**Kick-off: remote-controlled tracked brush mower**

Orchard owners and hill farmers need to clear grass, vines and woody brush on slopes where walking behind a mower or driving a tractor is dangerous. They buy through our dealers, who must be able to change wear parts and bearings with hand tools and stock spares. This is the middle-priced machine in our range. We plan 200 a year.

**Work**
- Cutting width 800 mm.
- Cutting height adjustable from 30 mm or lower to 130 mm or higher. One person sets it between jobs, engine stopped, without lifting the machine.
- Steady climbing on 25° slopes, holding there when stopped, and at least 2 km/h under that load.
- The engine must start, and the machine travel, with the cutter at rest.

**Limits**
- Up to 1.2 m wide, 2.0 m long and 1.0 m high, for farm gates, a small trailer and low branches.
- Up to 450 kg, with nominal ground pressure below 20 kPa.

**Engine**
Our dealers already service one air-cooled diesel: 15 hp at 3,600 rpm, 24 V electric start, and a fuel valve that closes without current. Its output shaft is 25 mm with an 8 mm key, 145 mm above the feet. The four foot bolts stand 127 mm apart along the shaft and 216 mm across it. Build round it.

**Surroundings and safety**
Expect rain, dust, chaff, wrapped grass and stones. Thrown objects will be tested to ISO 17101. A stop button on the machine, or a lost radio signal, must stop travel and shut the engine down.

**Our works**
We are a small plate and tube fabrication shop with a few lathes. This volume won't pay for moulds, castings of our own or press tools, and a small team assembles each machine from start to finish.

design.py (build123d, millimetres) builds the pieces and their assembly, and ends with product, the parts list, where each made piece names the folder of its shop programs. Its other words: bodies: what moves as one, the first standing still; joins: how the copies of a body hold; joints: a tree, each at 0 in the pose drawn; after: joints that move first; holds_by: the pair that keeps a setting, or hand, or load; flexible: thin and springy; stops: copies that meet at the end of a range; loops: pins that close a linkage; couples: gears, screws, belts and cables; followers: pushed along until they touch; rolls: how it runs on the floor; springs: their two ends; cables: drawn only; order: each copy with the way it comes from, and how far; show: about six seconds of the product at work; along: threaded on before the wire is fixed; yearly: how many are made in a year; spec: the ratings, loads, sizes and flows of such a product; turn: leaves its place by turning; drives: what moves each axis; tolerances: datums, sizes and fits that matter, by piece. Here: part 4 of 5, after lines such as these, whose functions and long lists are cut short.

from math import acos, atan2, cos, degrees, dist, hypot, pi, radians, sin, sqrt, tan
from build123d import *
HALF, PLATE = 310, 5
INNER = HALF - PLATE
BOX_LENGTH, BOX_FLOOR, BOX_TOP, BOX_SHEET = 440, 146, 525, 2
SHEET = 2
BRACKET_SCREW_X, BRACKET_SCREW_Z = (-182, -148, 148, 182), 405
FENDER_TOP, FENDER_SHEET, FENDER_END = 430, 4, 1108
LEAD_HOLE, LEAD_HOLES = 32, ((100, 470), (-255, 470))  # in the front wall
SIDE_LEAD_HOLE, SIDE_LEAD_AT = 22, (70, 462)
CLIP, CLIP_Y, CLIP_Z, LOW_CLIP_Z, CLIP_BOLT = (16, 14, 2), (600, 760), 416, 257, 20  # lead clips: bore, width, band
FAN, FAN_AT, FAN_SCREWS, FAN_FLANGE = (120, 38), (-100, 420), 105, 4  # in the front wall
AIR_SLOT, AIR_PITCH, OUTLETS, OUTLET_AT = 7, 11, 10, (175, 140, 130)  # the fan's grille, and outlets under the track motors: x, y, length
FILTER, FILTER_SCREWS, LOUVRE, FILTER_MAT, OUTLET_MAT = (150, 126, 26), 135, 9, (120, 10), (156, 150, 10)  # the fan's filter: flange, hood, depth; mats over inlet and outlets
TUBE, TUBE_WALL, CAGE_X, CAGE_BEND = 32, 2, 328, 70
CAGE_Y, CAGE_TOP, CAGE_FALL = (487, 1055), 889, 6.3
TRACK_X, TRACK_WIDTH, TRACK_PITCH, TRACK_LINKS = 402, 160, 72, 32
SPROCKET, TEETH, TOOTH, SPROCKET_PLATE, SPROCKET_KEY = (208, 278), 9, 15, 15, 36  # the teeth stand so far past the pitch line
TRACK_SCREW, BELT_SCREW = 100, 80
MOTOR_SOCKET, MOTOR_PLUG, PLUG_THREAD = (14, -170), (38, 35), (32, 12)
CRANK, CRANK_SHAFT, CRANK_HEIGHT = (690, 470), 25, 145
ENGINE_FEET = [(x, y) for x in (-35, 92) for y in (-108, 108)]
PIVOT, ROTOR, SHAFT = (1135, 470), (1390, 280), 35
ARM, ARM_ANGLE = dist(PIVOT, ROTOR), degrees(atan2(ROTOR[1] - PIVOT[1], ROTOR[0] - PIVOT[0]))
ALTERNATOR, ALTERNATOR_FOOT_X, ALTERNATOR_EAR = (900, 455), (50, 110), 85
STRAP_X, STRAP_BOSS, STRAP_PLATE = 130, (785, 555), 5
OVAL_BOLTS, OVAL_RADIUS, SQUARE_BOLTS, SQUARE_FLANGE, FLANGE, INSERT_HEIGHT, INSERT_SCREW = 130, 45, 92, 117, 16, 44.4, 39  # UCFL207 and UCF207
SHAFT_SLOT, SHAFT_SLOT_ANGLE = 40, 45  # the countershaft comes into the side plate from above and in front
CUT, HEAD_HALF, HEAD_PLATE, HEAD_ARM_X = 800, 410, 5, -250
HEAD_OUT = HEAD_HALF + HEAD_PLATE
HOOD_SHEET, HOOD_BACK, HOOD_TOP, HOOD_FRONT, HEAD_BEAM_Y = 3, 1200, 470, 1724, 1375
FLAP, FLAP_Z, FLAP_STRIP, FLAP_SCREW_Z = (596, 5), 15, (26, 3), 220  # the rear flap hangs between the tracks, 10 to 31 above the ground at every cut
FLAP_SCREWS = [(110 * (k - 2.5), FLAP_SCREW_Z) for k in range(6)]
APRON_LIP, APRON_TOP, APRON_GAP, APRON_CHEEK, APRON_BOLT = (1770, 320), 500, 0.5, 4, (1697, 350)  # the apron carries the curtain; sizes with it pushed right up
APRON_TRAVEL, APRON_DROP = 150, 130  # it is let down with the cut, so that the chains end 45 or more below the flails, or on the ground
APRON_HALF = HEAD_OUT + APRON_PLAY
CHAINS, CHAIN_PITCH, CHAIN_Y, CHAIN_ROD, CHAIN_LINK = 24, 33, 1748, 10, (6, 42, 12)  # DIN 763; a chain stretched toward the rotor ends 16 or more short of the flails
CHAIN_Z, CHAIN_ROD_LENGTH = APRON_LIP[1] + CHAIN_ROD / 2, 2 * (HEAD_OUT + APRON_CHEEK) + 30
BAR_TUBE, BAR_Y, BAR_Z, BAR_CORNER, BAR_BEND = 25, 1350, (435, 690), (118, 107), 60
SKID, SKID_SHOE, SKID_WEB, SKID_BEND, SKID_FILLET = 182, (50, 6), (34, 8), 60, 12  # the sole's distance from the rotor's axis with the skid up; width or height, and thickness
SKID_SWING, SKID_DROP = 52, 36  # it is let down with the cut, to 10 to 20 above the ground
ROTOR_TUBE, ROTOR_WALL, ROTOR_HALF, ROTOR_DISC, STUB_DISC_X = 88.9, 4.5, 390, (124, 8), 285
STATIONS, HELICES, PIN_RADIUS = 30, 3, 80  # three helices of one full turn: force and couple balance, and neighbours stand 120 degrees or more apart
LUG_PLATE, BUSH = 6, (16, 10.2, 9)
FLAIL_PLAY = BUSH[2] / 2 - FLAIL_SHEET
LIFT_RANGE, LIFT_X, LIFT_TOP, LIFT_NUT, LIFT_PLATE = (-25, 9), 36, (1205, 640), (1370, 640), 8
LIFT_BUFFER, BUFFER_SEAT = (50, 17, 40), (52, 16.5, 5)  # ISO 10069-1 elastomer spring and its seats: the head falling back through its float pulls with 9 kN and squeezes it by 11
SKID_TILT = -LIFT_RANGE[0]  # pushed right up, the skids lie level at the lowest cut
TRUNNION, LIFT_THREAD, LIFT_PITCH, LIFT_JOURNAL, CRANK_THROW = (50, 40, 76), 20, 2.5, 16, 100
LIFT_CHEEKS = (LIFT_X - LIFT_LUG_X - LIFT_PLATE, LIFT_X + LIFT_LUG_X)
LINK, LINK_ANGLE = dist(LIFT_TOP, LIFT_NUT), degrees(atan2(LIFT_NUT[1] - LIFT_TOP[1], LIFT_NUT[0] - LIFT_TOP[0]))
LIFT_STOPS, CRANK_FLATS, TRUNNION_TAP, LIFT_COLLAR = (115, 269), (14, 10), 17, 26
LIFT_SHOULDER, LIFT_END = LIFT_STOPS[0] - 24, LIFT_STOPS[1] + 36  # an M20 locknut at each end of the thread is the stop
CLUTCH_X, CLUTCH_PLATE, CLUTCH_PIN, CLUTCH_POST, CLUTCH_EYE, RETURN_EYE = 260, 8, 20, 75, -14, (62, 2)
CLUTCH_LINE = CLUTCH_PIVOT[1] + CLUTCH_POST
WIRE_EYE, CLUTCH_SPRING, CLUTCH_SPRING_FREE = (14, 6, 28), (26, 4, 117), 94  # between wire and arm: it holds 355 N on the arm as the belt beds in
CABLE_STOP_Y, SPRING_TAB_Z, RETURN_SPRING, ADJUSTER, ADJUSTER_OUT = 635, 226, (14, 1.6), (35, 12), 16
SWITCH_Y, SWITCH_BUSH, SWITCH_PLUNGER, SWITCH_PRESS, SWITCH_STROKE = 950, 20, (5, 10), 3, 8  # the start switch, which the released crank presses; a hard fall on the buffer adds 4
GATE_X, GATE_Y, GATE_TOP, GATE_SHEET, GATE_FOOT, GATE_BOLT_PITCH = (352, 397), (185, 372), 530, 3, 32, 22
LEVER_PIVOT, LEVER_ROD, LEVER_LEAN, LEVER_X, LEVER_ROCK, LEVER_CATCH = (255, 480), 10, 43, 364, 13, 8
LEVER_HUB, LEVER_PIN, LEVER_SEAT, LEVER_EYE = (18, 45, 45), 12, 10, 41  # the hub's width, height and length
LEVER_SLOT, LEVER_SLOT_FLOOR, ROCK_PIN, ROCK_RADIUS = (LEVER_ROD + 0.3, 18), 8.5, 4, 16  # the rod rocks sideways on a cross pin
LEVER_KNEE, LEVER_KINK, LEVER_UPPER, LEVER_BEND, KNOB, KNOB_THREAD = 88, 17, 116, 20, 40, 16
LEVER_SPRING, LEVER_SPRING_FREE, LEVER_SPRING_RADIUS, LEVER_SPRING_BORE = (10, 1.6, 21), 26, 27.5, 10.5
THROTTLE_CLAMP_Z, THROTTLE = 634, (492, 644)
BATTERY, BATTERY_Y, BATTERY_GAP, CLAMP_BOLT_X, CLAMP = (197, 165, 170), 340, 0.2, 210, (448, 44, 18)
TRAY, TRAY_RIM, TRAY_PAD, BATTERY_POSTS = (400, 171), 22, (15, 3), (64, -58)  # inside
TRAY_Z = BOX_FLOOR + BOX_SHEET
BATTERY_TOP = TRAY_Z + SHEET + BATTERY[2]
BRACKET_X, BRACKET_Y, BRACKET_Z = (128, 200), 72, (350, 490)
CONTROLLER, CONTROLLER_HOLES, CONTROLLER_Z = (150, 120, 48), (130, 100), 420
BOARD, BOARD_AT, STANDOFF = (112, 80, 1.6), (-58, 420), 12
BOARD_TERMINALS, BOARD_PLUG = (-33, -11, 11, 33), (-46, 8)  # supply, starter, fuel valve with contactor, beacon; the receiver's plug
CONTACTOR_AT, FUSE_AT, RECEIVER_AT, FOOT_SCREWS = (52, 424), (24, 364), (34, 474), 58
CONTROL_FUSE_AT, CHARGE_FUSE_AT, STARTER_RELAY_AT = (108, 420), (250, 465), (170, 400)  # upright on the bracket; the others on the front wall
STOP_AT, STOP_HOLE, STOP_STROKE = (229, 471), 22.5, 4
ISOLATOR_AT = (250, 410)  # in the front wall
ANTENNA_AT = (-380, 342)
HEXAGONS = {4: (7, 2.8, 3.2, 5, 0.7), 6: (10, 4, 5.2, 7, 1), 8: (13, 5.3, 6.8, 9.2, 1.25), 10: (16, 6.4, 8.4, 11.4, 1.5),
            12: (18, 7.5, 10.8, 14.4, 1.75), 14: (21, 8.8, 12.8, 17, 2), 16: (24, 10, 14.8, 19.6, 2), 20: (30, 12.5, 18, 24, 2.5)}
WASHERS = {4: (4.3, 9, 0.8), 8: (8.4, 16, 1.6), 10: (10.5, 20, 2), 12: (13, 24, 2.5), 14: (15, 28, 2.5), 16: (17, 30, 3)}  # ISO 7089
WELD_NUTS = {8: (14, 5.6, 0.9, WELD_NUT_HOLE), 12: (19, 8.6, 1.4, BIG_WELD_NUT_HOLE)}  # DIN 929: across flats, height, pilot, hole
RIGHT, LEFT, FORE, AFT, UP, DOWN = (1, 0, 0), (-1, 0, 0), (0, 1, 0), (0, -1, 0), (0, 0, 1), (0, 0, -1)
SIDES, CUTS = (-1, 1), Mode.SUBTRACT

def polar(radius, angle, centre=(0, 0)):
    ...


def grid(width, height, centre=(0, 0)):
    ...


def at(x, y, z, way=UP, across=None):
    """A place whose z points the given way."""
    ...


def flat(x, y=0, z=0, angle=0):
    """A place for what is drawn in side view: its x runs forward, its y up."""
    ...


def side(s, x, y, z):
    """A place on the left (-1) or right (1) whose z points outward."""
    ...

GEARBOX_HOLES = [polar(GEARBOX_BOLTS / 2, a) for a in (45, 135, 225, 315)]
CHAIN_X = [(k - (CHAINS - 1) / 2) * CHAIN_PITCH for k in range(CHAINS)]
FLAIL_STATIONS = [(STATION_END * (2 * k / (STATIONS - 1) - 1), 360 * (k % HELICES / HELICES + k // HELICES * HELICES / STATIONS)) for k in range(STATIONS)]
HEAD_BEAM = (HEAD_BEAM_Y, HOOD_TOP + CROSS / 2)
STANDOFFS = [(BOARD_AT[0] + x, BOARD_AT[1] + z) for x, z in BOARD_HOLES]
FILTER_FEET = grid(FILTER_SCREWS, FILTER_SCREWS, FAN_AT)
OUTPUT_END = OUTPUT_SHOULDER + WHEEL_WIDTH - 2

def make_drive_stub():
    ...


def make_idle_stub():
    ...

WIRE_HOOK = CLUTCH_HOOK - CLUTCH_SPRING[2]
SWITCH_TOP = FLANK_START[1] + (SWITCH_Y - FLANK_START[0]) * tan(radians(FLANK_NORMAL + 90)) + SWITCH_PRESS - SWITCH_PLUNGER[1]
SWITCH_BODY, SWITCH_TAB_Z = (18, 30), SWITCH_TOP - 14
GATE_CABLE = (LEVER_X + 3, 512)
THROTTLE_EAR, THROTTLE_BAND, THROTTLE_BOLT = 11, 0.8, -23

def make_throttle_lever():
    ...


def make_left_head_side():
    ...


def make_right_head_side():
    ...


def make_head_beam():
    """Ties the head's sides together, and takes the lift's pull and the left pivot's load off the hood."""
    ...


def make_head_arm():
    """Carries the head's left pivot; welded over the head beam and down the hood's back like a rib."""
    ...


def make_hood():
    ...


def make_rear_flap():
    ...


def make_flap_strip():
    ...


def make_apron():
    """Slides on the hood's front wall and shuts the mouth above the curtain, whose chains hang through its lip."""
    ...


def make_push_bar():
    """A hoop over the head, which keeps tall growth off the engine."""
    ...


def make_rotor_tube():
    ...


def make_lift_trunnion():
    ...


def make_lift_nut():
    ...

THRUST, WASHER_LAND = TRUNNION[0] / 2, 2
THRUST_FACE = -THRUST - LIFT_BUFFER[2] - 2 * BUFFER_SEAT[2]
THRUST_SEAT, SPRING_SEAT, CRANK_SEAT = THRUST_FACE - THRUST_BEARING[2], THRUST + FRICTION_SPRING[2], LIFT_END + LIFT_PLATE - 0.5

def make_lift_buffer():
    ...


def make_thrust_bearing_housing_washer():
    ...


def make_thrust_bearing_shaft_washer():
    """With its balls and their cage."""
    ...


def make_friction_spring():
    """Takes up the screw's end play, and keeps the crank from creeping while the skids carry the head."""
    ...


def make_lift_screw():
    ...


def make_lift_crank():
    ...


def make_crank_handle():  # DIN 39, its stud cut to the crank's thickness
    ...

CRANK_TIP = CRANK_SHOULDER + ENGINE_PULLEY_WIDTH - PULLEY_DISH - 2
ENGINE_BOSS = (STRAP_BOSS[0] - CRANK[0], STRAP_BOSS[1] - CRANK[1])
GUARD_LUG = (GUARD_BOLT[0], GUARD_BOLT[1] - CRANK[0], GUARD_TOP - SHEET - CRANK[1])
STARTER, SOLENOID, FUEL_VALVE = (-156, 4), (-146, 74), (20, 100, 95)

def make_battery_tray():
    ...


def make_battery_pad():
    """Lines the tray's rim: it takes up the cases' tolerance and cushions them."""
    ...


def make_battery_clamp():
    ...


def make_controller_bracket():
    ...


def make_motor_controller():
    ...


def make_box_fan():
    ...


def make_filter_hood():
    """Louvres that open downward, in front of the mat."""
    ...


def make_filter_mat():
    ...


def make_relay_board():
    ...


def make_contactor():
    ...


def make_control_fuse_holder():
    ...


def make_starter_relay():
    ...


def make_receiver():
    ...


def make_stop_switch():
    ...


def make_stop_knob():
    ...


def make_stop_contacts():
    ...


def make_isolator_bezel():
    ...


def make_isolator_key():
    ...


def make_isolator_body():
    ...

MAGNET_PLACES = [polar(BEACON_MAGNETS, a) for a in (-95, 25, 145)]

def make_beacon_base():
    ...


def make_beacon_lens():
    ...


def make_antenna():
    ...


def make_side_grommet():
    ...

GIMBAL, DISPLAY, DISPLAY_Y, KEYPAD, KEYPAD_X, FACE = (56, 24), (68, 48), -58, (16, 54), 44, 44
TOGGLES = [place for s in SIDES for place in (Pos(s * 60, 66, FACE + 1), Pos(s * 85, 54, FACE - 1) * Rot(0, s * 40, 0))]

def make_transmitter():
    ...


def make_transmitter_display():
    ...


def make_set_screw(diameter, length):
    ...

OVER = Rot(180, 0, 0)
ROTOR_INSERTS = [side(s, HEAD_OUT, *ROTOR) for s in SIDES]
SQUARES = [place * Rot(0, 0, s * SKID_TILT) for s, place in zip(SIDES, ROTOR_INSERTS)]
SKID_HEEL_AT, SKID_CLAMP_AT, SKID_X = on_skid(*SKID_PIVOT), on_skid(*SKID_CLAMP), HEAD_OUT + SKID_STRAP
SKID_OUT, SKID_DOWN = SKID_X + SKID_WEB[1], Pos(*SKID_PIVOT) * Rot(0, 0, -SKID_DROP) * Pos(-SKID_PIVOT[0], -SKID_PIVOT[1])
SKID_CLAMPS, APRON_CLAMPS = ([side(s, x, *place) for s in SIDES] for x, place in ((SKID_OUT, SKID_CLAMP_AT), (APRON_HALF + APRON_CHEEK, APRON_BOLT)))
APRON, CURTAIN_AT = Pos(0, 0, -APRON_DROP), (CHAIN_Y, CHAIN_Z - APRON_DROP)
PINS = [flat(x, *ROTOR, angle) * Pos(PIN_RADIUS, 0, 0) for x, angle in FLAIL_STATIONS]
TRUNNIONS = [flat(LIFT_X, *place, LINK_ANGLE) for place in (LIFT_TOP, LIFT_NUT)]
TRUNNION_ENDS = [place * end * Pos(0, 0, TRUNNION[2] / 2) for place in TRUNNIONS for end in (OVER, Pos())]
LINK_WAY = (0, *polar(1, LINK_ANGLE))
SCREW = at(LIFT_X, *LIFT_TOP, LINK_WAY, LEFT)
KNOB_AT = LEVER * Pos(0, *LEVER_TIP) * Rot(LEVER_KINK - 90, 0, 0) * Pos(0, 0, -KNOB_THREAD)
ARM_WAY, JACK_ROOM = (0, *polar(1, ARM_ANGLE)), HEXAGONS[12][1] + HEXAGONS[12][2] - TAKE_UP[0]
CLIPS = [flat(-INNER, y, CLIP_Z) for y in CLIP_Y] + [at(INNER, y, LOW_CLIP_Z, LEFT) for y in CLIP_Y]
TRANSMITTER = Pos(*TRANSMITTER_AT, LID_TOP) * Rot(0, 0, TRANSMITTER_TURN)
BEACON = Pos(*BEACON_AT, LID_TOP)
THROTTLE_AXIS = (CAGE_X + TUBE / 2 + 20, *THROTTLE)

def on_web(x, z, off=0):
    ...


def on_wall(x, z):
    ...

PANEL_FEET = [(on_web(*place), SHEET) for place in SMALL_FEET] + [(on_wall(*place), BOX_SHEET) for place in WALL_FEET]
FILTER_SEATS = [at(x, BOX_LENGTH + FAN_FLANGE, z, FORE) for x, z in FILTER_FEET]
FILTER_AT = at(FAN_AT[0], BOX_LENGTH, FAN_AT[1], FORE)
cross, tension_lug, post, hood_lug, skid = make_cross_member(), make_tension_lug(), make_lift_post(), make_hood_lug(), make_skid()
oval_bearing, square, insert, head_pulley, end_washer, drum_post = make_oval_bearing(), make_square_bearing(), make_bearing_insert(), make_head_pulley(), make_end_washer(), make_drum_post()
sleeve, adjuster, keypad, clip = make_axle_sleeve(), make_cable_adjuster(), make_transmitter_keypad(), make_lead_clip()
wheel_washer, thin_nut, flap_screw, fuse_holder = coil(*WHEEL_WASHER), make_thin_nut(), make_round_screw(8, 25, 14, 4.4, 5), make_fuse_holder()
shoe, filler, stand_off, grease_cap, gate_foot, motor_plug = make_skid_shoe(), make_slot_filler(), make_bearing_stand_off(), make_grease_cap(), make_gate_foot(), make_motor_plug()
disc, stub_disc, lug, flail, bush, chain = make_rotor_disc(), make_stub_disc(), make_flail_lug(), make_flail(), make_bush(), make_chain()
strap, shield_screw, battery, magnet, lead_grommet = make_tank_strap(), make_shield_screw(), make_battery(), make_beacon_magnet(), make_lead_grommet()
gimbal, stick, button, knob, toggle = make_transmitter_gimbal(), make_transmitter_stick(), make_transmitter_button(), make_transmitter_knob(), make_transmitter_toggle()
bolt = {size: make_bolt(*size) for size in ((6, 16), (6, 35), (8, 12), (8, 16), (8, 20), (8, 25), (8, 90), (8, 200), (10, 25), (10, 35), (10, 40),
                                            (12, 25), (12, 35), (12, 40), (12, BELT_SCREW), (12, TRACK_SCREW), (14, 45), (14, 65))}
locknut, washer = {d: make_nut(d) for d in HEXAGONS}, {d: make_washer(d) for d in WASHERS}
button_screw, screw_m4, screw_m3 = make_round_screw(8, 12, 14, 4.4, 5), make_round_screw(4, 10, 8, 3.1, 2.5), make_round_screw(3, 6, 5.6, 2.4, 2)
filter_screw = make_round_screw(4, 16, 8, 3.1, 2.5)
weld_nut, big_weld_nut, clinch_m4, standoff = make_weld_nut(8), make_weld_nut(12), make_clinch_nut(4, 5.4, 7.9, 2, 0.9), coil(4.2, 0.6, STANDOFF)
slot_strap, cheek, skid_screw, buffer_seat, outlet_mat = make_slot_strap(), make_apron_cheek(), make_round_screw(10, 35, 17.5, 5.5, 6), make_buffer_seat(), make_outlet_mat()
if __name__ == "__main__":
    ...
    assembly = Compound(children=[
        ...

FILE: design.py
        flat(*THROTTLE_AXIS) * make_throttle_lever(),  # Throttle lever-1
        flat(CAGE_X - THROTTLE_EAR, CAGE_Y[0] + THROTTLE_BOLT, THROTTLE_CLAMP_Z) * OVER * bolt[6, 35],  # Throttle bolt-1
        flat(CAGE_X + THROTTLE_EAR, CAGE_Y[0] + THROTTLE_BOLT, THROTTLE_CLAMP_Z) * locknut[6],  # Throttle nut-1

        flat(-HEAD_OUT) * make_left_head_side(),  # Left head side-1
        flat(HEAD_HALF) * make_right_head_side(),  # Right head side-1
        flat(HEAD_ARM_X) * make_head_arm(),  # Head arm-1
        Pos() * make_hood(),  # Hood-1
        Pos(0, *HEAD_BEAM) * Rot(90, 0, 0) * make_head_beam(),  # Head beam-1
        *[flat(x) * hood_lug for x in LIFT_CHEEKS],  # Hood lug
        Pos(0, BAR_Y, 0) * make_push_bar(),  # Push bar-1
        *[side(s, HEAD_HALF, *place) * OVER * big_weld_nut for place in (SKID_CLAMP_AT, APRON_BOLT) for s in SIDES],  # Clamp nut
        *[flat(x, *ROTOR, SKID_TILT) * slot_strap for x in (-SKID_X, HEAD_OUT)],  # Slot strap
        *[flat(x, *ROTOR, SKID_TILT) * filler for x in (-HEAD_OUT, HEAD_HALF)],  # Slot filler
        *[flat(x, *ROTOR, SKID_TILT) * SKID_DOWN * skid for x in (-SKID_OUT, SKID_X)],  # Skid
        *[flat(x, *ROTOR, SKID_TILT) * SKID_DOWN * shoe for x in (-SKID_X - SKID_SHOE[0], SKID_X)],  # Skid shoe
        *[side(s, HEAD_HALF, *SKID_HEEL_AT) * OVER * skid_screw for s in SIDES],  # Skid screw
        *[side(s, SKID_OUT, *SKID_HEEL_AT) * washer[10] for s in SIDES],  # Skid washer
        *[side(s, SKID_OUT + WASHERS[10][2], *SKID_HEEL_AT) * locknut[10] for s in SIDES],  # Skid nut
        *[place * washer[12] for place in SKID_CLAMPS + APRON_CLAMPS],  # Clamp washer
        *[place * Pos(0, 0, WASHERS[12][2]) * bolt[12, 35] for place in SKID_CLAMPS],  # Skid bolt
        *[place * Pos(0, 0, WASHERS[12][2]) * bolt[12, 25] for place in APRON_CLAMPS],  # Apron bolt
        APRON * make_apron(),  # Apron-1
        *[APRON * flat(x) * cheek for x in (-APRON_HALF - APRON_CHEEK, APRON_HALF)],  # Apron cheek
        *[Pos(x, *CURTAIN_AT) * chain for x in CHAIN_X],  # Curtain chain
        flat(CHAIN_ROD_LENGTH / 2, *CURTAIN_AT) * make_set_screw(CHAIN_ROD, CHAIN_ROD_LENGTH),  # Curtain rod-1
        *[side(s, APRON_HALF + APRON_CHEEK, *CURTAIN_AT) * locknut[10] for s in SIDES],  # Curtain nut
        at(0, HOOD_BACK, 0, AFT) * make_rear_flap(),  # Rear flap-1
        at(0, HOOD_BACK - FLAP[1], 0, AFT) * make_flap_strip(),  # Flap strip-1
        *[at(x, HOOD_BACK + HOOD_SHEET, z, FORE) * flap_screw for x, z in FLAP_SCREWS],  # Flap screw
        *[at(x, HOOD_BACK - FLAP[1] - FLAP_STRIP[1], z, AFT) * locknut[8] for x, z in FLAP_SCREWS],  # Flap nut
        *[place * square for place in SQUARES],  # Rotor bearing
        *[place * insert for place in ROTOR_INSERTS],  # Rotor bearing insert
        *[place * Pos(x, y, -HEAD_PLATE) * OVER * bolt[12, 40] for place in SQUARES for x, y in grid(SQUARE_BOLTS, SQUARE_BOLTS)],  # Rotor bearing bolt
        *[place * Pos(x, y, FLANGE) * locknut[12] for place in SQUARES for x, y in grid(SQUARE_BOLTS, SQUARE_BOLTS)],  # Rotor bearing nut
        flat(0, *ROTOR) * make_drive_stub(),  # Drive stub-1
        side(-1, 0, *ROTOR) * make_idle_stub(),  # Idle stub-1
        *[side(s, STUB_DISC_X, *ROTOR) * stub_disc for s in SIDES],  # Stub disc
        flat(0, *ROTOR) * make_rotor_tube(),  # Rotor tube-1
        *[side(s, ROTOR_HALF, *ROTOR) * disc for s in SIDES],  # Rotor disc
        *[pin * end * Pos(0, 0, BUSH[2] / 2) * lug for pin in PINS for end in (OVER, Pos())],  # Flail lug
        *[pin * end * Pos(0, 0, FLAIL_PLAY / 2) * flail for pin in PINS for end in (OVER, Pos())],  # Flail
        *[pin * Pos(0, 0, -BUSH[2] / 2) * bush for pin in PINS],  # Flail bush
        *[pin * Pos(0, 0, BUSH[2] / 2 + LUG_PLATE) * bolt[10, 35] for pin in PINS],  # Flail bolt
        *[pin * OVER * Pos(0, 0, BUSH[2] / 2 + LUG_PLATE) * locknut[10] for pin in PINS],  # Flail nut

        TRUNNIONS[0] * make_lift_trunnion(),  # Lift trunnion-1
        TRUNNIONS[1] * make_lift_nut(),  # Lift nut-1
        *[place * bush for place in TRUNNION_ENDS],  # Trunnion bush
        *[place * Pos(0, 0, BUSH[2]) * washer[10] for place in TRUNNION_ENDS],  # Trunnion washer
        *[place * Pos(0, 0, BUSH[2] + WASHERS[10][2]) * bolt[10, 25] for place in TRUNNION_ENDS],  # Trunnion bolt, thread lock
        SCREW * make_lift_screw(),  # Lift screw-1
        SCREW * Pos(0, 0, LIFT_STOPS[0]) * OVER * locknut[20],  # Lift stop nut-1
        SCREW * Pos(0, 0, LIFT_STOPS[1]) * locknut[20],  # Lift stop nut-2
        SCREW * Pos(0, 0, THRUST) * make_friction_spring(),  # Friction spring-1
        SCREW * Pos(0, 0, THRUST_FACE + BUFFER_SEAT[2]) * make_lift_buffer(),  # Lift buffer-1
        *[SCREW * Pos(0, 0, z) * buffer_seat for z in (-THRUST - BUFFER_SEAT[2], THRUST_FACE)],  # Buffer seat
        SCREW * Pos(0, 0, THRUST_FACE) * OVER * make_thrust_bearing_housing_washer(),  # Thrust bearing housing washer-1
        SCREW * Pos(0, 0, THRUST_SEAT) * make_thrust_bearing_shaft_washer(),  # Thrust bearing shaft washer-1
        SCREW * Pos(0, 0, THRUST_SEAT) * OVER * washer[12],  # Thrust washer-1
        SCREW * Pos(0, 0, THRUST_SEAT - WASHERS[12][2]) * OVER * locknut[12],  # Thrust nut-1
        SCREW * Pos(0, 0, LIFT_END) * make_lift_crank(),  # Lift crank-1
        SCREW * Pos(0, 0, LIFT_END + LIFT_PLATE) * locknut[10],  # Crank nut-1
        SCREW * Pos(0, -CRANK_THROW, LIFT_END + LIFT_PLATE) * make_crank_handle(),  # Crank handle-1

        *[Pos(s * (BATTERY[0] + BATTERY_GAP) / 2, BATTERY_Y, TRAY_Z + SHEET) * battery for s in SIDES],  # Battery
        Pos(0, BATTERY_Y, TRAY_Z) * make_battery_tray(),  # Battery tray-1
        Pos(0, BATTERY_Y, TRAY_Z + TRAY_RIM - TRAY_PAD[0]) * make_battery_pad(),  # Battery pad-1
        Pos(0, BATTERY_Y, BATTERY_TOP) * make_battery_clamp(),  # Battery clamp-1
        *[at(s * CLAMP_BOLT_X, BATTERY_Y, BOX_FLOOR, DOWN) * bolt[8, 200] for s in SIDES],  # Battery bolt
        *[Pos(s * CLAMP_BOLT_X, BATTERY_Y, BATTERY_TOP + SHEET) * locknut[8] for s in SIDES],  # Battery nut
        Pos() * make_controller_bracket(),  # Controller bracket-1
        *[at(x, BOX_SHEET + SHEET, BRACKET_SCREW_Z, FORE) * weld_nut for x in BRACKET_SCREW_X],  # Bracket nut
        *[at(x, 0, BRACKET_SCREW_Z, AFT) * button_screw for x in BRACKET_SCREW_X],  # Bracket screw, thread lock
        at(0, BRACKET_Y - SHEET, CONTROLLER_Z, AFT) * make_motor_controller(),  # Motor controller-1
        *[on_web(x, z) * screw_m4 for x, z in grid(*CONTROLLER_HOLES, (0, CONTROLLER_Z))],  # Controller screw, thread lock

        *[place * Pos(0, 0, -sheet) * OVER * clinch_m4 for place, sheet in PANEL_FEET],  # Panel nut
        on_web(*CONTACTOR_AT) * make_contactor(),  # Contactor-1
        on_web(*FUSE_AT) * fuse_holder,  # Main fuse holder-1
        on_web(*CONTROL_FUSE_AT) * Rot(0, 0, 90) * make_control_fuse_holder(),  # Control fuse holder-1
        on_wall(*CHARGE_FUSE_AT) * fuse_holder,  # Charge fuse holder-1
        on_wall(*FAN_AT) * make_box_fan(),  # Box fan-1
        on_wall(*STARTER_RELAY_AT) * make_starter_relay(),  # Starter relay-1
        FILTER_AT * make_filter_hood(),  # Filter hood-1
        FILTER_AT * Pos(0, 0, FILTER[2] - LOUVRE - FILTER_MAT[1]) * make_filter_mat(),  # Filter mat-1
        *[place * washer[4] for place in FILTER_SEATS],  # Filter washer
        *[place * Pos(0, 0, WASHERS[4][2]) * filter_screw for place in FILTER_SEATS],  # Filter screw
        *[on_wall(*place) * locknut[4] for place in FILTER_FEET],  # Filter nut
        *[Pos(s * OUTLET_AT[0], OUTLET_AT[1], TRAY_Z) * outlet_mat for s in SIDES],  # Outlet mat
        *[place * Pos(0, 0, 4) * screw_m4 for place, _ in PANEL_FEET],  # Panel screw, thread lock
        *[place * clip for place in CLIPS],  # Lead clip
        *[place * Pos(0, -CLIP_BOLT, CLIP[2]) * bolt[6, 16] for place in CLIPS],  # Clip bolt
        *[place * Pos(0, -CLIP_BOLT, -PLATE) * OVER * locknut[6] for place in CLIPS],  # Clip nut
        on_web(*RECEIVER_AT) * make_receiver(),  # Receiver-1
        *[on_web(x, z, -SHEET) * standoff for x, z in STANDOFFS],  # Board standoff
        on_web(*BOARD_AT, STANDOFF - SHEET) * make_relay_board(),  # Relay board-1
        *[on_web(x, z, STANDOFF - SHEET + BOARD[2]) * screw_m3 for x, z in STANDOFFS],  # Board screw
        at(-HALF, *STOP_AT, LEFT) * make_stop_switch(),  # Emergency stop switch-1
        at(-HALF, *STOP_AT, LEFT) * make_stop_knob(),  # Emergency stop knob-1
        at(-INNER, *STOP_AT, RIGHT) * make_stop_contacts(),  # Stop contact block-1
        at(ISOLATOR_AT[0], BOX_LENGTH, ISOLATOR_AT[1], FORE) * make_isolator_bezel(),  # Isolator bezel-1
        at(ISOLATOR_AT[0], BOX_LENGTH, ISOLATOR_AT[1], FORE) * make_isolator_key(),  # Isolator key-1
        on_wall(*ISOLATOR_AT) * make_isolator_body(),  # Battery isolator-1
        *[at(x, BOX_LENGTH - BOX_SHEET, z, FORE) * lead_grommet for x, z in LEAD_HOLES],  # Lead grommet
        at(-INNER, *SIDE_LEAD_AT, LEFT) * make_side_grommet(),  # Side grommet-1
        BEACON * make_beacon_base(),  # Beacon base-1
        BEACON * make_beacon_lens(),  # Beacon lens-1
        *[BEACON * Pos(*place) * magnet for place in MAGNET_PLACES],  # Beacon magnet
        Pos(*ANTENNA_AT, FENDER_TOP) * make_antenna(),  # Antenna-1

        TRANSMITTER * make_transmitter(),  # Transmitter-1
        *[TRANSMITTER * Pos(s * GIMBAL[0], GIMBAL[1], FACE) * gimbal for s in SIDES],  # Transmitter gimbal
        *[TRANSMITTER * Pos(s * GIMBAL[0], GIMBAL[1], FACE - 1) * stick for s in SIDES],  # Transmitter stick
        *[TRANSMITTER * Pos(s * KEYPAD_X, DISPLAY_Y, FACE) * keypad for s in SIDES],  # Transmitter keypad
        TRANSMITTER * Pos(0, DISPLAY_Y, FACE) * make_transmitter_display(),  # Transmitter display-1
        *[TRANSMITTER * Pos(s * KEYPAD_X, DISPLAY_Y + y, FACE + 1.5) * button for s in SIDES for y in (-17, 0, 17)],  # Transmitter button
        *[TRANSMITTER * Pos(s * 10.5, 82, FACE + 2) * knob for s in SIDES],  # Transmitter knob
        *[TRANSMITTER * place * toggle for place in TOGGLES],  # Transmitter toggle
    ])


# The product

def names(piece, count, first=1):
    return [f"{piece}-{k}" for k in range(first, first + count)]


def ones(*pieces):
    return [f"{piece}-1" for piece in pieces]


def put(copies, way=UP, travel=40):
    return {"put": [copies] if isinstance(copies, str) else list(copies), "from": list(way), "travel": travel}


def along(copies, *moves):
    return {"put": [copies] if isinstance(copies, str) else list(copies), "path": [list(move) for move in moves]}


def both(piece, travel=40, count=1, inward=False, first=1):
    """The left copies from the left and the right ones from the right; or each from the middle."""
    return [put(names(piece, count, first + k * count), (-s if inward else s, 0, 0), travel) for k, s in enumerate(SIDES)]


def wound(*copies):  # belts and tracks are endless: they are slipped or levered over their slackened wheels
    return [{"put": [copy], "in_place": "wound"} for copy in copies]


def group(name, *steps):
    return {"group": name, "steps": list(steps)}


def joined(how, *pairs):
    return [[a, b, how] for first, second in pairs for a in ([first] if isinstance(first, str) else first) for b in ([second] if isinstance(second, str) else second)]


def paired(how, firsts, seconds):
    return [[a, b, how] for a, b in zip(firsts, seconds)]


def hinge(name, on, place, x=0, **more):
    return {"name": name, "type": "hinge", "on": on, "moves": name, "at": [x, *place], "axis": [1, 0, 0], **more}


def thread(male, diameter, start, end):
    return {"male": male, "d": diameter, "pitch": {4: 0.7, 22: 1.5, 32: 1.5}.get(diameter) or HEXAGONS[diameter][4], "from": list(start), "to": list(end)}


def weld_nut_thread(diameter):
    _, height, pilot, _ = WELD_NUTS[diameter]
    return thread(False, diameter, (0, 0, height), (0, 0, -pilot))


def made(finish, material, *pieces):
    return {piece: {"folder": piece.lower().replace(" ", "_").replace("-", "_"), "material": material, "finish": finish} for piece in pieces}


def standard(name, *pieces):
    return {piece: {"bought": name} for piece in pieces}


def unit(name, *parts):
    """The parts of something bought: (piece, finish, material, grams, threads...)."""
    return {piece: {"bought": name, "finish": finish, "material": material, "grams": grams, **({"threads": threads} if threads else {})} for piece, finish, material, grams, *threads in parts}


BLACK, ZINC, TEAL, SATIN = "#17181b paint", "zinc steel", "#16798a paint", "#2a2a2e paint"
S235, S355, DC01, C45, ALLOY = "mild steel S235", "structural steel S355", "steel DC01", "steel C45", "aluminium A380"
ENGINE_PARTS = ones("Engine block", "Crankshaft", "Fan cowl", "Cowl back", "Recoil starter", "Fuel tank", "Fuel cap", "Air cleaner", "Muffler", "Muffler shield",
                    "Starter motor", "Starter solenoid", "Fuel valve", "Leak-off hose", "Injector pipe") + names("Tank strap", 2) + names("Shield screw", 4)
TRANSMITTER_PARTS = (ones("Transmitter", "Transmitter display") + names("Transmitter keypad", 2) + names("Transmitter gimbal", 2) + names("Transmitter stick", 2)
                     + names("Transmitter button", 6) + names("Transmitter knob", 2) + names("Transmitter toggle", 4))
HANDS = ("left", "right")
SKIDS = [f"{hand} skid" for hand in HANDS]
GAUGES_UP = {**{skid: SKID_DROP for skid in SKIDS}, "apron": APRON_DROP}
WHEEL_NAMES = [f"{hand} {wheel}" for hand in HANDS for wheel in ("roller 1", "roller 2", "roller 3", "roller 4", "idler")] + ["clutch pulley"]
WHEEL_COPIES = names("Roller", 4) + ["Idler-1"] + names("Roller", 4, 5) + ["Idler-2", "Clutch pulley-1"]
PLATES, HEAD_SIDES, FLAILS, CURTAIN = ones("Left side plate", "Right side plate"), ones("Left head side", "Right head side"), names("Flail", 2 * STATIONS), names("Curtain chain", CHAINS)
BEAMS, STUBS = ones("Left track beam", "Right track beam"), ones("Idle stub", "Drive stub")
INSERT_THREAD = thread(False, 8, (0, 23.5, INSERT_SCREW), (0, SHAFT / 2, INSERT_SCREW))
LEVER_SWING = 2 * LEVER_LEAN
SKID_RANGE, APRON_RANGE = [SKID_DROP - SKID_SWING, SKID_DROP], [APRON_DROP - APRON_TRAVEL, APRON_DROP]
LIFT_TRAVEL = (LIFT_STOPS[0] + THRUST - LINK, LIFT_STOPS[1] - THRUST - LINK)
CRANK_RANGE = [-360 * travel / LIFT_PITCH for travel in LIFT_TRAVEL[::-1]]
SWATH_TURN = 360
SWATH = SWATH_TURN / 360 * TEETH * TRACK_PITCH
LINK_BACK = tuple(-v for v in LINK_WAY)
KNOB_WAY = tuple((KNOB_AT * Pos(0, 0, 1)).position - KNOB_AT.position)
ROD_WAY, ROCK_AXIS, SLOT_WAY = ((0, *polar(1, angle)) for angle in (90 + LEVER_LEAN, LEVER_LEAN, SKID_TILT - 90))
ROCK_AT, SPRING_AT = (polar(radius, 90 + LEVER_LEAN, LEVER_PIVOT) for radius in (ROCK_RADIUS, LEVER_SPRING_RADIUS))
ARM_BACK = tuple(-v for v in ARM_WAY)


def radial(station, length=1, angle=0):
    return (0, *polar(length, FLAIL_STATIONS[station][1] + angle))


def wheel_steps(k, way, washer, fastener):
    """Bearings and spacer go into the wheel, which then goes on its axle."""
    back, rings = tuple(-v for v in way), [[f"Bearing 2RS inner ring-{n}", f"Bearing 2RS outer ring-{n}"] for n in (2 * k + 1, 2 * k + 2)]
    return [group(WHEEL_NAMES[k], put(WHEEL_COPIES[k]), put(rings[0], back, 20), put(f"Bearing spacer-{k + 1}", way, 40), put(rings[1], way, 20)),
            put("@" + WHEEL_NAMES[k], way, 75), put(washer, way, 30), put(fastener, way, 30)]


def oval_unit(k):
    return [f"{piece}-{k}" for piece in ("Oval bearing", "Oval bearing insert", "Grease cap")]


def jack_steps(k):
    """A belt tension screw goes into its lug with the inner nut on it; the outer nut then locks it."""
    return [group(f"jack {k}", put(f"Belt tension screw-{k}"), put(f"Tension nut-{k + 2}", ARM_WAY, 65)), put(f"@jack {k}", ARM_BACK, 55), along(f"Tension nut-{k + 6}", (0, *polar(41, ARM_ANGLE)), (40, 0, 0))]


def adjuster_steps(k, way, away):
    """The adjuster goes in with its outer nut on it, and the inner nut then locks it."""
    return [group(f"adjuster {k}", put(f"Cable adjuster-{k}"), put(f"Adjuster nut-{2 * k - 1}", tuple(-v for v in way), 25)),
            along(f"@adjuster {k}", (0, 22 * way[1], 0), away), along(f"Adjuster nut-{2 * k}", (0, -20 * way[1], 0), away)]


def cable(diameter, finish, start, leave, *points):
    """From start, leaving one way, through the points (or pairs of point and way); the last two items are its end and the way it arrives."""
    *between, end, arrive = points
    places = [start, *[p[0] if len(p) == 2 else p for p in between], end]
    ways = [leave] + [p[1] if len(p) == 2 else tuple(((Vector(b) - Vector(a)).normalized() + (Vector(c) - Vector(b)).normalized()).normalized())
                      for p, a, b, c in zip(between, places, places[1:], places[2:])] + [arrive]
    return {"d": diameter, "finish": finish, "through": [["chassis", list(place), list(way)] for place, way in zip(places, ways)]}


def through(centre, way, dx=0, dz=0):
    """Two points, one each side of a grommet."""
    middle = Vector(centre) + (Vector(0, dx, dz) if way[0] else Vector(dx, 0, dz))
    return [tuple(middle + Vector(way) * reach) for reach in (-16, 16)]


def clipped(dz, s=-1, z=CLIP_Z):
    """Points before and behind each lead clip."""
    return [(s * (INNER - CLIP[0] / 2 - CLIP[2]), y + reach, z + dz) for y in CLIP_Y for reach in (-30, 0, 30)]


RED, DARK, BLUE, YELLOW = "#c8352b rubber", "black rubber", "#2c3f8f rubber", "#cfcb7a rubber"
POST_Y, POST_Z = BATTERY_Y + BATTERY_POSTS[1], BATTERY_TOP + 10
MINUS, LINK_MINUS, LINK_PLUS, PLUS = [(s * (BATTERY[0] + BATTERY_GAP) / 2 + t * BATTERY_POSTS[0], POST_Y, POST_Z) for s in SIDES for t in SIDES]
FUSE_OUT, FUSE_IN = [(FUSE_AT[0] + s * 15, BRACKET_Y + 34, FUSE_AT[1]) for s in SIDES]
CONTROL_IN, CONTROL_OUT = [(CONTROL_FUSE_AT[0], BRACKET_Y + 32, CONTROL_FUSE_AT[1] + s * 12) for s in SIDES]
CHARGE_OUT, CHARGE_IN = [(CHARGE_FUSE_AT[0] + s * 15, BOX_LENGTH - BOX_SHEET - 34, CHARGE_FUSE_AT[1]) for s in SIDES]
CONTACTOR_IN, CONTACTOR_OUT = [(CONTACTOR_AT[0] + s * 12, BRACKET_Y + 74, CONTACTOR_AT[1]) for s in SIDES]
SUPPLY, TO_STARTER, TO_VALVE, TO_BEACON = [(BOARD_AT[0] - x, BRACKET_Y + STANDOFF + 4, BOARD_AT[1] + BOARD[1] / 2 - 2) for x in BOARD_TERMINALS]
RIGHT_HOLE, LEFT_HOLE = [(x, BOX_LENGTH, z) for x, z in LEAD_HOLES]
SIDE_HOLE = (-HALF, *SIDE_LEAD_AT)
STOP_CONTACTS, STARTER_Y, STARTER_Z = 45 - INNER, CRANK[0] + SOLENOID[0], CRANK[1] + SOLENOID[1]
ISOLATOR_OUT, ISOLATOR_IN = [(ISOLATOR_AT[0] + s * 12, BOX_LENGTH - BOX_SHEET - 57, ISOLATOR_AT[1]) for s in SIDES]
CABLE_EYE = polar(LEVER_ROD / 2 + 0.5, LEVER_LEAN, polar(LEVER_EYE, 90 + LEVER_LEAN, LEVER_PIVOT))
SHEATH_END, WIRE_END = ADJUSTER_OUT + ADJUSTER[1], ADJUSTER[0] - ADJUSTER_OUT + 2
CLUTCH_SHEATH = cable(5, DARK, (GATE_CABLE[0], GATE_Y[1] + SHEATH_END, GATE_CABLE[1]), FORE, (361, 468, 499), (322, 528, 468), (CLUTCH_X, CABLE_STOP_Y - SHEATH_END, CLUTCH_LINE), FORE)
CLUTCH_WIRE = {"d": 2, "finish": ZINC, "through": [
    ["clutch lever", [LEVER_X, *CABLE_EYE], list(FORE)], ["chassis", [GATE_CABLE[0], GATE_Y[1] - WIRE_END, GATE_CABLE[1]], list(FORE)], *CLUTCH_SHEATH["through"],
    ["chassis", [CLUTCH_X, CABLE_STOP_Y + WIRE_END, CLUTCH_LINE], list(FORE)], ["clutch arm", [CLUTCH_X, WIRE_HOOK - WIRE_EYE[2], CLUTCH_LINE], list(FORE)]]}
PLUG_END_X, PLUG_Y = INNER + MOTOR_SOCKET[1] - MOTOR_PLUG[1], SPROCKET[0] + MOTOR_SOCKET[0]
SWITCH_LEADS = [(CLUTCH_X + SWITCH_BODY[0] / 2, SWITCH_Y, SWITCH_TOP - SWITCH_BUSH - SWITCH_BODY[1] / 2 + s * 4) for s in SIDES]
RELAY_STUDS = [(x, BOX_LENGTH - BOX_SHEET - 48, z) for x, z in grid(18, 18, STARTER_RELAY_AT)]
RELAY_COIL, RELAY_OUT, RELAY_IN = (RELAY_STUDS[0], RELAY_STUDS[2]), RELAY_STUDS[1], RELAY_STUDS[3]

CHASSIS_STEPS = [
    put("Left side plate-1"), put("Box shell-1", RIGHT), put(names("Cross member", 4) + ["Lift beam-1"], RIGHT), put("Lift post-1", RIGHT, 330), put("Lift post-2", RIGHT, 245), put("Right side plate-1", RIGHT),
    *[step for k, s in enumerate(SIDES) for step in (group(f"beam {k + 1}", put(BEAMS[k]), put(names("Axle sleeve", 4, 5 * k + 1), (-s, 0, 0))), put(f"@beam {k + 1}", (s, 0, 0)))],
    *both("Tension lug"), *both("Fender"),
    put("Engine plate-1"), put(names("Tab", 3), LEFT), put(names("Tab", 2, 4) + names("Gate foot", 2)),
    group("belt pan", put("Belt pan-1"), put("Belt pan side-1", RIGHT), put("Belt pan inner side-1", LEFT), put(names("Guard nut", 3), LEFT, 10)), put("@belt pan", UP, 300), put("Belt keeper-1"),
    put("Battery tray-1", UP, 400), put(names("Lid nut", 2) + names("Panel nut", 8, 7), FORE, 10), put(names("Lid nut", 2, 3), AFT, 10), put(names("Outlet mat", 2), UP, 400),
    put(names("Lead clip", 2, 3), LEFT), put(names("Clip bolt", 2, 3), LEFT), put(names("Clip nut", 2, 3), RIGHT, 12)]
RUNNING_GEAR_STEPS = [
    *[along([f"Gearbox-{k}", f"Track motor-{k}", f"Gearbox output-{k}"], (-s * 125, 0, 0), (0, 0, 330)) for k, s in enumerate(SIDES, 1)], *both("Gearbox bolt, thread lock", 30, 4),
    put(names("Tension nut", 2), AFT, 15), put(names("Tension nut", 2, 5), FORE, 15), put(names("Track tension screw", 2), AFT, TRACK_SCREW + 5),
    put(["Axle sleeve-5", "Axle sleeve-10"], FORE, 75), *both("Wheel axle", 80, 5), *both("Axle washer", 35, 5, True), *both("Axle nut", 30, 5, True),
    *[step for k in range(10) for step in wheel_steps(k, LEFT if k < 5 else RIGHT, f"Wheel washer-{k + 1}", f"Wheel nut-{k + 1}")],
    put(names("Sprocket key", 2), FORE, 10),
    *[step for k, s in enumerate(SIDES, 1) for step in (group(f"sprocket {k}", put(f"Sprocket hub-{k}"), put(f"Sprocket-{k}", (s, 0, 0))), put(f"@sprocket {k}", (s, 0, 0), 50))],
    *both("End washer"), *both("End bolt, thread lock"), *wound("Track-1", "Track-2")]
DRIVE_STEPS = [
    group("start switch", put(ones("Start switch", "Start switch plunger")), put("Switch nut-1", UP, 28)), put("@start switch", DOWN, 25), put("Switch nut-2", UP, 18),
    put("Clutch buffer-1", UP, 15),
    group("clutch", put("Clutch hub-1"), put("Clutch arm-1", LEFT), put("Clutch crank-1", RIGHT, 55), put("Clutch axle-1", LEFT), *wheel_steps(10, LEFT, "Clutch axle washer-1", "Clutch axle screw, thread lock-1")),
    put("@clutch", UP, 200), put("Clutch pin-1", LEFT, 110), put("Clutch pin nut-1", RIGHT, 25), put("Return spring-1", RIGHT, 25),
    *adjuster_steps(2, AFT, (0, 0, 200)),
    put(["Alternator-1", "Alternator pulley-1"], UP, 200), along("Alternator bolt-1", (-170, 0, 0), (0, 0, 200)), along("Alternator nut-1", (20, 0, 0), (0, -90, 0), (0, 0, 200)),
    along(ENGINE_PARTS, (0, -12, 12), (0, 0, 500)), put(names("Engine washer", 4), DOWN, 10), put(names("Engine bolt", 4), DOWN, 45),
    *[along(f"Engine nut-{k}", (0, 0, 15), (0, y / 3, 0), (190 - x, 0, 0), (0, 0, 550)) for k, (x, y) in enumerate(ENGINE_FEET, 1)],
    put("Alternator strap-1", RIGHT, 20), put(names("Strap bolt, thread lock", 2), RIGHT, 25),
    put("Crank key-1", FORE, 10), put("Engine pulley-1", RIGHT, 62), put("End washer-3", RIGHT, 22), put("End bolt, thread lock-3", RIGHT), *wound("Alternator belt-1"), put("Wire eye-1", UP, 200), put("Clutch spring-1", UP, 100),
    group("countershaft", put("Countershaft-1"), put("Countershaft key-1", FORE, 10), put("Countershaft pulley-1", LEFT, 120), put("Pulley set screw-1", AFT, 20),
          put(oval_unit(4), LEFT, 50), put(oval_unit(2), RIGHT, 250), put("Insert set screw-2", DOWN, 12), put("Insert set screw-4", UP, 12)),
    put("@countershaft", (0, *polar(1, SHAFT_SLOT_ANGLE)), 200), group("shaft tube", put("Tube flange-1"), put("Shaft tube-1", RIGHT)), put("@shaft tube", RIGHT, 185),
    put(names("Oval bearing washer", 2, 3), RIGHT, 10), put(names("Oval bearing bolt", 2, 3), RIGHT, 48), put(names("Oval bearing nut", 2, 3), LEFT, 22), *wound("Clutch belt-1"),
    put(names("Bearing stand-off", 2), FORE, 60), along(names("Inner bearing bolt", 2), (-66, 0, 0), (0, 70, 0)), along(names("Oval bearing nut", 2, 7), (22, 0, 0), (0, -70, 0), (0, 0, 200)),
    put(oval_unit(1), RIGHT), put(names("Oval bearing bolt", 2), RIGHT, 48), put(names("Oval bearing washer", 2), LEFT, 26), put(names("Oval bearing nut", 2), LEFT, 26),
    group("guard nose", put("Guard nose-1"), put("Guard nose side-1", RIGHT), put("Belt guard inner side-1", LEFT)), along("@guard nose", (0, 0, 130), (0, 40, 0), (0, 0, 200)),
    put(names("Guard side bolt, thread lock", 2, 2), RIGHT, 15)]
ROTOR_STEPS = [
    put("Rotor tube-1"),
    *[step for k, s in enumerate(SIDES, 1) for step in (group(f"stub {k}", put(STUBS[k - 1]), put(f"Stub disc-{k}", (-s, 0, 0), 25)), put(f"@stub {k}", (s, 0, 0), 120))], *both("Rotor disc", 110),
    *[put(names("Flail lug", 2, 2 * k + 1), radial(k)) for k in range(STATIONS)],
    *[group(f"flail pair {k + 1}", put(f"Flail bush-{k + 1}"), put(f"Flail-{2 * k + 1}", LEFT, 10), put(f"Flail-{2 * k + 2}", RIGHT, 10)) for k in range(STATIONS)],
    *[put(f"@flail pair {k + 1}", radial(k), 45) for k in range(STATIONS)],
    *[along(f"{piece}-{k + 1}", (x, 0, 0), radial(k, 37, angle), radial(k, 130)) for k in range(STATIONS) for piece, x, angle in (("Flail bolt", 37, -90), ("Flail nut", -16, 90))]]
HEAD_STEPS = [
    put("Hood-1"), put("Head beam-1"), put(HEAD_SIDES[0], LEFT), put(HEAD_SIDES[1], RIGHT), put(names("Hood lug", 2) + ["Head arm-1"], UP, 180), put(names("Tension lug", 2, 3), RIGHT), put("Push bar-1", UP, 100),
    put(["Clamp nut-1", "Clamp nut-3"], RIGHT, 10), put(["Clamp nut-2", "Clamp nut-4"], LEFT, 10),
    put(names("Flap screw", 6), FORE, 30), put("Rear flap-1", AFT, 25), put("Flap strip-1", AFT, 25), put(names("Flap nut", 6), AFT, 20),
    *jack_steps(1), *jack_steps(2), put("Axle sleeve-11", RIGHT, 45), put("Pivot shaft-1", LEFT, 75), put("Axle washer-11", RIGHT, 35), put("Axle nut-11", RIGHT, 30),
    *both("Rotor bearing bolt", 45, 4, True), *both("Skid screw", 40, 1, True), put(names("Drum post", 2), RIGHT), along("Drum screw, thread lock-1", (-20, 0, 0), (0, -100, 100)), along("Drum screw, thread lock-2", (-20, 0, 0), (0, 100, -300)),
    put(names("Oval bearing washer", 2, 5), LEFT, 10), put(names("Oval bearing bolt", 2, 5), LEFT, 48), group("rotor", *ROTOR_STEPS), put("@rotor", SLOT_WAY, 360),
    *[put([f"Rotor bearing-{k}", f"Rotor bearing insert-{k}"], (s, 0, 0), 80) for k, s in enumerate(SIDES, 1)], *both("Rotor bearing nut", 22, 4),
    put("Insert set screw-5", DOWN, 12), put("Insert set screw-6", UP, 12),
    *[step for k, s in enumerate(SIDES, 1) for step in (group(f"strap {k}", put(f"Slot strap-{k}"), put(f"Slot filler-{k}", (-s, 0, 0))), put(f"@strap {k}", (s, 0, 0)),
                                                        group(f"skid {k}", put(f"Skid shoe-{k}"), put(f"Skid-{k}")), put(f"@skid {k}", (s, 0, 0)))],
    *both("Skid washer", 25), *both("Skid nut", 25), *both("Clamp washer", 10), *both("Skid bolt"),
    group("apron", put("Apron-1"), *both("Apron cheek"), put(CURTAIN, DOWN, 30), put("Curtain rod-1", RIGHT, CHAIN_ROD_LENGTH + 10), *both("Curtain nut", 20)),
    put("@apron", FORE, 80), *both("Clamp washer", 10, first=3), *both("Apron bolt", 30)]
HANGING_STEPS = [
    group("head", *HEAD_STEPS), along("@head", (85, 0, 0), (0, 250, 0)), put("Insert set screw-1", UP, 12),
    put(oval_unit(3), RIGHT, 80), put(names("Oval bearing nut", 2, 5), RIGHT, 26), put("Insert set screw-3", (0, *polar(1, ARM_ANGLE + 90)), 12),
    put(names("Head pulley key", 2), FORE, 10), put(names("Head pulley", 2), RIGHT), put(names("End washer", 2, 4), RIGHT, 22), put(names("End bolt, thread lock", 2, 4), RIGHT), *wound("Rotor belt-1"),
    group("drum guard", put("Drum band-1"), put("Drum face-1", RIGHT)), put("@drum guard", RIGHT, 115), put(names("Drum washer", 2), RIGHT, 10), put(names("Drum screw, thread lock", 2, 3), RIGHT, 20),
    group("lift screw", put("Lift screw-1"), put("Friction spring-1", LINK_BACK, 150), put("Lift trunnion-1", LINK_BACK, 140),
          put("Buffer seat-1", LINK_BACK, 90), put("Lift buffer-1", LINK_BACK, 85), put("Buffer seat-2", LINK_BACK, 45), put(ones("Thrust bearing housing washer", "Thrust bearing shaft washer"), LINK_BACK, 35),
          put("Thrust washer-1", LINK_BACK, 25), put("Thrust nut-1", LINK_BACK, 22),
          put("Lift stop nut-1", LINK_WAY, 245), put("Lift nut-1", LINK_WAY, 195), put("Lift stop nut-2", LINK_WAY, 65), put("Lift crank-1", LINK_WAY, 30), put("Crank nut-1", LINK_WAY, 20), put("Crank handle-1", LINK_WAY, 12)),
    along("@lift screw", (0, 330, 0), (0, 0, 200)),
    *[put([f"{piece}-{n}" for n in (k, k + 2)], (s, 0, 0), 30) for piece in ("Trunnion bush", "Trunnion washer", "Trunnion bolt, thread lock") for k, s in enumerate(SIDES, 1)]]
ELECTRIC_STEPS = [
    put("Battery pad-1", UP, 400), put("Battery-1", UP, 400), put("Battery-2", UP, 400), put("Battery clamp-1", UP, 220), put(names("Battery bolt", 2), DOWN, 205), put(names("Battery nut", 2), UP, 28),
    group("panel", put("Controller bracket-1"), put(names("Bracket nut", 4), FORE, 10), put(names("Panel nut", 6), AFT, 10), put(names("Board standoff", 6), AFT, 15),
          put("Motor controller-1", AFT, 70), put(names("Controller screw, thread lock", 4), FORE, 15), put(ones("Contactor", "Main fuse holder", "Control fuse holder", "Receiver"), FORE, 20),
          put(names("Panel screw, thread lock", 6), FORE, 15),
          put("Relay board-1", FORE, 20), put(names("Board screw", 6), FORE, 10)),
    along("@panel", (0, 12, 0), (0, 0, 190)), put(names("Bracket screw, thread lock", 4), AFT, 15), *both("Motor plug", 15, inward=True),
    put(ones("Emergency stop switch", "Emergency stop knob"), LEFT, 25), put("Stop contact block-1", RIGHT, 20),
    put(ones("Isolator bezel", "Isolator key"), FORE, 20), put("Battery isolator-1", AFT, 20), put(names("Lead grommet", 2), FORE, 12), put("Side grommet-1", LEFT, 14),
    put(ones("Charge fuse holder", "Starter relay", "Box fan"), AFT, 20), along(names("Panel screw, thread lock", 4, 7), (0, -55, 0), (0, 0, 180)), along(names("Panel screw, thread lock", 4, 11), (0, -45, 0), (0, 0, 180)),
    along(ones("Filter hood", "Filter mat"), (0, 10, 0), (-125, 0, 0), (0, 0, 200)), put(names("Filter washer", 4), FORE, 5), put(names("Filter screw", 4), FORE, 18), put(names("Filter nut", 4), AFT, 12),
    *[along(names(piece, 2), (40, 0, 0), (0, 0, -370)) for piece in ("Lead clip", "Clip bolt")], put(names("Clip nut", 2), LEFT, 12),
    group("lid", put("Lid-1"), put("Nameplate-1"), put(names("Nameplate rivet", 4), UP, 10)), put("@lid"),
    *[put(names(piece, 2, first), way, 20) for piece in ("Lid washer", "Lid bolt, thread lock") for first, way in ((1, AFT), (3, FORE))]]
FINISHING_STEPS = [
    group("lever", put("Lever hub-1"), put("Lever spring-1", LEFT, 45)),
    group("gate", put("Lever gate-1"), put("@lever", RIGHT, 55), put("Lever pin-1", RIGHT, 70), put("Lever pin washer-1", LEFT, 18), put("Lever pin nut-1", LEFT, 18),
          put("Lever rod-1", ROD_WAY, 75), along("Rock pin-1", (0, *polar(20, LEVER_LEAN + 180)), (50, 0, 0)), put("Ball knob-1", KNOB_WAY, 20)),
    put("@gate", UP, 70), *[put(names(piece, 2, first), way, 30) for piece in ("Gate washer", "Gate bolt") for first, way in ((1, AFT), (3, FORE))],
    *[along(names("Gate nut", 2, first), (0, y, 0), (60, 0, 0)) for first, y in ((1, 16), (3, -16))],
    *adjuster_steps(1, FORE, (50, 0, 0)),
    group("cage", put("Cage hoop-1"), put(names("Crossbar", 2), RIGHT), put("Cage hoop-2", RIGHT), put("Screen-1", FORE), put(names("Cage foot", 4), DOWN)),
    put("@cage", UP, 450), *[put([f"{piece}-{k}" for k in (1, 4, 5, 8)], UP, 480) for piece in ("Cage washer", "Cage bolt")],
    *[along(names(piece, 2, 2 + 4 * k), (0, 0, 28), (s * 220, 0, 0)) for piece in ("Cage washer", "Cage bolt") for k, s in enumerate(SIDES)], put(names("Cage nut", 8), DOWN, 16),
    group("belt guard", put("Belt guard-1"), put("Belt guard side-1", RIGHT), put("Keeper pin-1", DOWN)), along("@belt guard", (0, 0, 45), (17, 0, 0), (0, -120, 0), (0, 0, 90), (0, -700, 0)),
    put("Guard washer-1", UP, 10), put("Guard top bolt, thread lock-1", UP, 20), put("Guard side bolt, thread lock-1", RIGHT, 15),
    put(ones("Throttle clip", "Throttle housing", "Throttle lever"), FORE, 55), put("Throttle bolt-1", LEFT, 40), along("Throttle nut-1", (14, 0, 0), (0, 0, -40)),
    put(ones("Beacon base", "Beacon lens") + names("Beacon magnet", 3)), put("Antenna-1"), put(TRANSMITTER_PARTS)]

product = {
    "name": "Radio-controlled tracked flail mower robot, 800 mm, 15 hp diesel",
    "yearly": 200,
    "pieces": {
        **made(BLACK, S235, "Left side plate"),
        **made(BLACK, S355, "Right side plate"),  # its ear takes the overhung countershaft
        **made(BLACK, S235, "Box shell", "Fender", "Cross member", "Left track beam", "Right track beam", "Axle sleeve", "Tension lug", "Engine plate", "Tab", "Lift post",
               "Cage hoop", "Crossbar", "Cage foot", "Left head side", "Right head side", "Head arm", "Hood", "Hood lug", "Push bar", "Clutch arm", "Clutch hub", "Lever gate", "Lever hub", "Lift crank", "Belt keeper", "Keeper pin",
               "Head beam", "Gate foot", "Shaft tube", "Tube flange", "Slot strap", "Slot filler", "Lift beam", "Clutch crank", "Clutch axle", "Apron cheek"),
        **made(BLACK, DC01, "Lid", "Screen", "Belt guard", "Belt guard side", "Belt guard inner side", "Drum band", "Drum face", "Battery tray", "Battery clamp", "Controller bracket",
               "Guard nose", "Guard nose side", "Belt pan", "Belt pan side", "Belt pan inner side", "Apron"),
        **made(BLACK, S355, "Sprocket", "Sprocket hub", "Rotor tube", "Rotor disc", "Stub disc", "Drive stub", "Idle stub", "Flail lug", "Lever rod", "Skid", "Skid shoe"),
        **made(ZINC, S235, "Bearing spacer", "End washer", "Alternator strap", "Drum post", "Bearing stand-off", "Buffer seat", "Flap strip"),
        **made(ZINC, C45, "Roller", "Idler", "Wheel axle", "Clutch pin", "Clutch pulley", "Lever pin"),
        **made("blackened steel", C45, "Flail", "Flail bush", "Countershaft", "Pivot shaft"),
        "Trunnion bush": {"folder": "flail_bush", "material": C45, "finish": "blackened steel"},
        **made("blackened steel", "cast iron", "Engine pulley", "Countershaft pulley", "Head pulley", "Lift trunnion"),
        "Lift nut": {"folder": "lift_nut", "material": "phosphor bronze", "finish": "phosphor bronze", "threads": [thread(False, LIFT_THREAD, (-THRUST, 0, 0), (THRUST, 0, 0))]},
        "Lift screw": {"folder": "lift_screw", "material": C45, "finish": ZINC, "threads": [thread(True, LIFT_THREAD, (0, 0, LIFT_END), (0, 0, LIFT_SHOULDER + 5))]},
        **made("stainless steel", "stainless steel 304", "Return spring", "Lever spring", "Clutch spring", "Friction spring"),
        **made("aluminium", "aluminium 5052-H32", "Nameplate"),
        **made("black rubber", "rubber NR", "Rear flap"),
        **made("green plastic", "FR4", "Relay board"),

        **unit("Yuchai 195F air-cooled diesel engine, 15 hp at 3600 rpm, 24 V starter motor earthed by its case, fuel stop solenoid, 5.5 L tank",
               ("Engine block", "aluminium", ALLOY, 41000, thread(False, 8, GUARD_LUG, (*GUARD_LUG[:2], GUARD_LUG[2] - 14)), thread(False, 8, (STRAP_X, *ENGINE_BOSS), (STRAP_X - 20, *ENGINE_BOSS))),
               ("Crankshaft", "steel", C45, 1400, thread(False, 10, (0, 0, CRANK_TIP), (0, 0, CRANK_TIP - 26))), ("Fan cowl", TEAL, DC01, 1600), ("Cowl back", SATIN, DC01, 500),
               ("Recoil starter", BLACK, DC01, 1200), ("Fuel tank", TEAL, DC01, 2000), ("Tank strap", ZINC, DC01, 100), ("Fuel cap", "#3a3b40 plastic", "PA6", 60),
               ("Air cleaner", BLACK, DC01, 1800), ("Muffler", SATIN, DC01, 2400), ("Muffler shield", "#3c3b40 paint", DC01, 500), ("Shield screw", ZINC, S235, 3),
               ("Starter motor", SATIN, S235, 2800), ("Starter solenoid", "steel", S235, 600), ("Fuel valve", ZINC, S235, 200),
               ("Leak-off hose", "#4a4b50 rubber", "rubber NBR", 25), ("Injector pipe", "#55564f paint", S235, 110)),
        **unit("brushless gear motor 24 V 800 W 3000 rpm with helical gearbox 48:1, 117 N m at 62 rpm at its output, Hall sensor encoder, holding brake 190 N m",
               ("Gearbox", "aluminium", ALLOY, 5000, *[thread(False, 10, (*p, 0), (*p, -24)) for p in GEARBOX_HOLES]),
               ("Track motor", SATIN, ALLOY, 6500, thread(True, PLUG_THREAD[0], (MOTOR_SOCKET[0], 0, MOTOR_SOCKET[1]), (MOTOR_SOCKET[0], 0, MOTOR_SOCKET[1] - PLUG_THREAD[1]))),
               ("Gearbox output", "steel", C45, 1350, thread(False, 10, (0, 0, OUTPUT_END), (0, 0, OUTPUT_END - 26)))),
        **unit("keyed screw-lock motor plug M32, three 100 A pins and seven signal pins", ("Motor plug", "black plastic", "PA6-GF30 V0", 70, thread(False, PLUG_THREAD[0], (0, 0, 0), (0, 0, PLUG_THREAD[1])))),
        **unit("alternator 28 V 75 A with regulator", ("Alternator", "aluminium", ALLOY, 4600, thread(False, 8, (0, ALTERNATOR_EAR, STRAP_X), (0, ALTERNATOR_EAR, STRAP_X - 16))), ("Alternator pulley", ZINC, S235, 700)),
        **unit("steel-cored rubber track 160 x 72 x 32", ("Track", "black rubber", "rubber NR", 13000)),
        **unit("cogged banded V-belt 2HBX, 1305 datum length, aramid cord, for clutching", ("Clutch belt", "black rubber", "rubber CR", 520)),
        **unit("cogged banded V-belt 2HBX, 1075 datum length", ("Rotor belt", "black rubber", "rubber CR", 440)),
        **unit("cogged V-belt AVX13 x 700", ("Alternator belt", "black rubber", "rubber CR", 80)),
        **unit("thrust ball bearing 51102, 15 x 28 x 9", ("Thrust bearing housing washer", "steel", "bearing steel 100Cr6", 8), ("Thrust bearing shaft washer", "steel", "bearing steel 100Cr6", 15)),
        **unit("flange ball bearing unit UCFL207", ("Oval bearing", "#5f8468 paint", "cast iron", 950), ("Oval bearing insert", "steel", "bearing steel 100Cr6", 250, INSERT_THREAD), ("Grease cap", "#35c48a plastic", "LDPE", 1)),
        **unit("flange ball bearing unit UCF207", ("Rotor bearing", "#5f8468 paint", "cast iron", 1200), ("Rotor bearing insert", "steel", "bearing steel 100Cr6", 250, INSERT_THREAD)),
        **unit("long-link chain DIN 763, 6 mm, four links", ("Curtain chain", ZINC, S235, 105)),
        **unit("parallel key DIN 6885 A 8 x 7 x 36", ("Sprocket key", "steel", C45, 15)), **unit("parallel key DIN 6885 A 8 x 7 x 50", ("Crank key", "steel", C45, 21)),
        **unit("parallel key DIN 6885 A 8 x 7 x 22", ("Head pulley key", "steel", C45, 9)), **unit("parallel key DIN 6885 A 10 x 8 x 40", ("Countershaft key", "steel", C45, 24)),
        **unit("ball knob DIN 319, 40 mm, M10", ("Ball knob", "black plastic", "bakelite", 45, thread(False, 10, (0, 0, 0), (0, 0, KNOB_THREAD + 4)))),
        **unit("machine handle DIN 39, 20 mm, M8", ("Crank handle", ZINC, S235, 120, thread(True, 8, (0, 0, 0), (0, 0, -LIFT_PLATE)))),
        **unit("Bowden cable adjuster M8 x 35", ("Cable adjuster", ZINC, S235, 17, thread(True, 8, (0, 0, 0), (0, 0, -ADJUSTER[0])))),
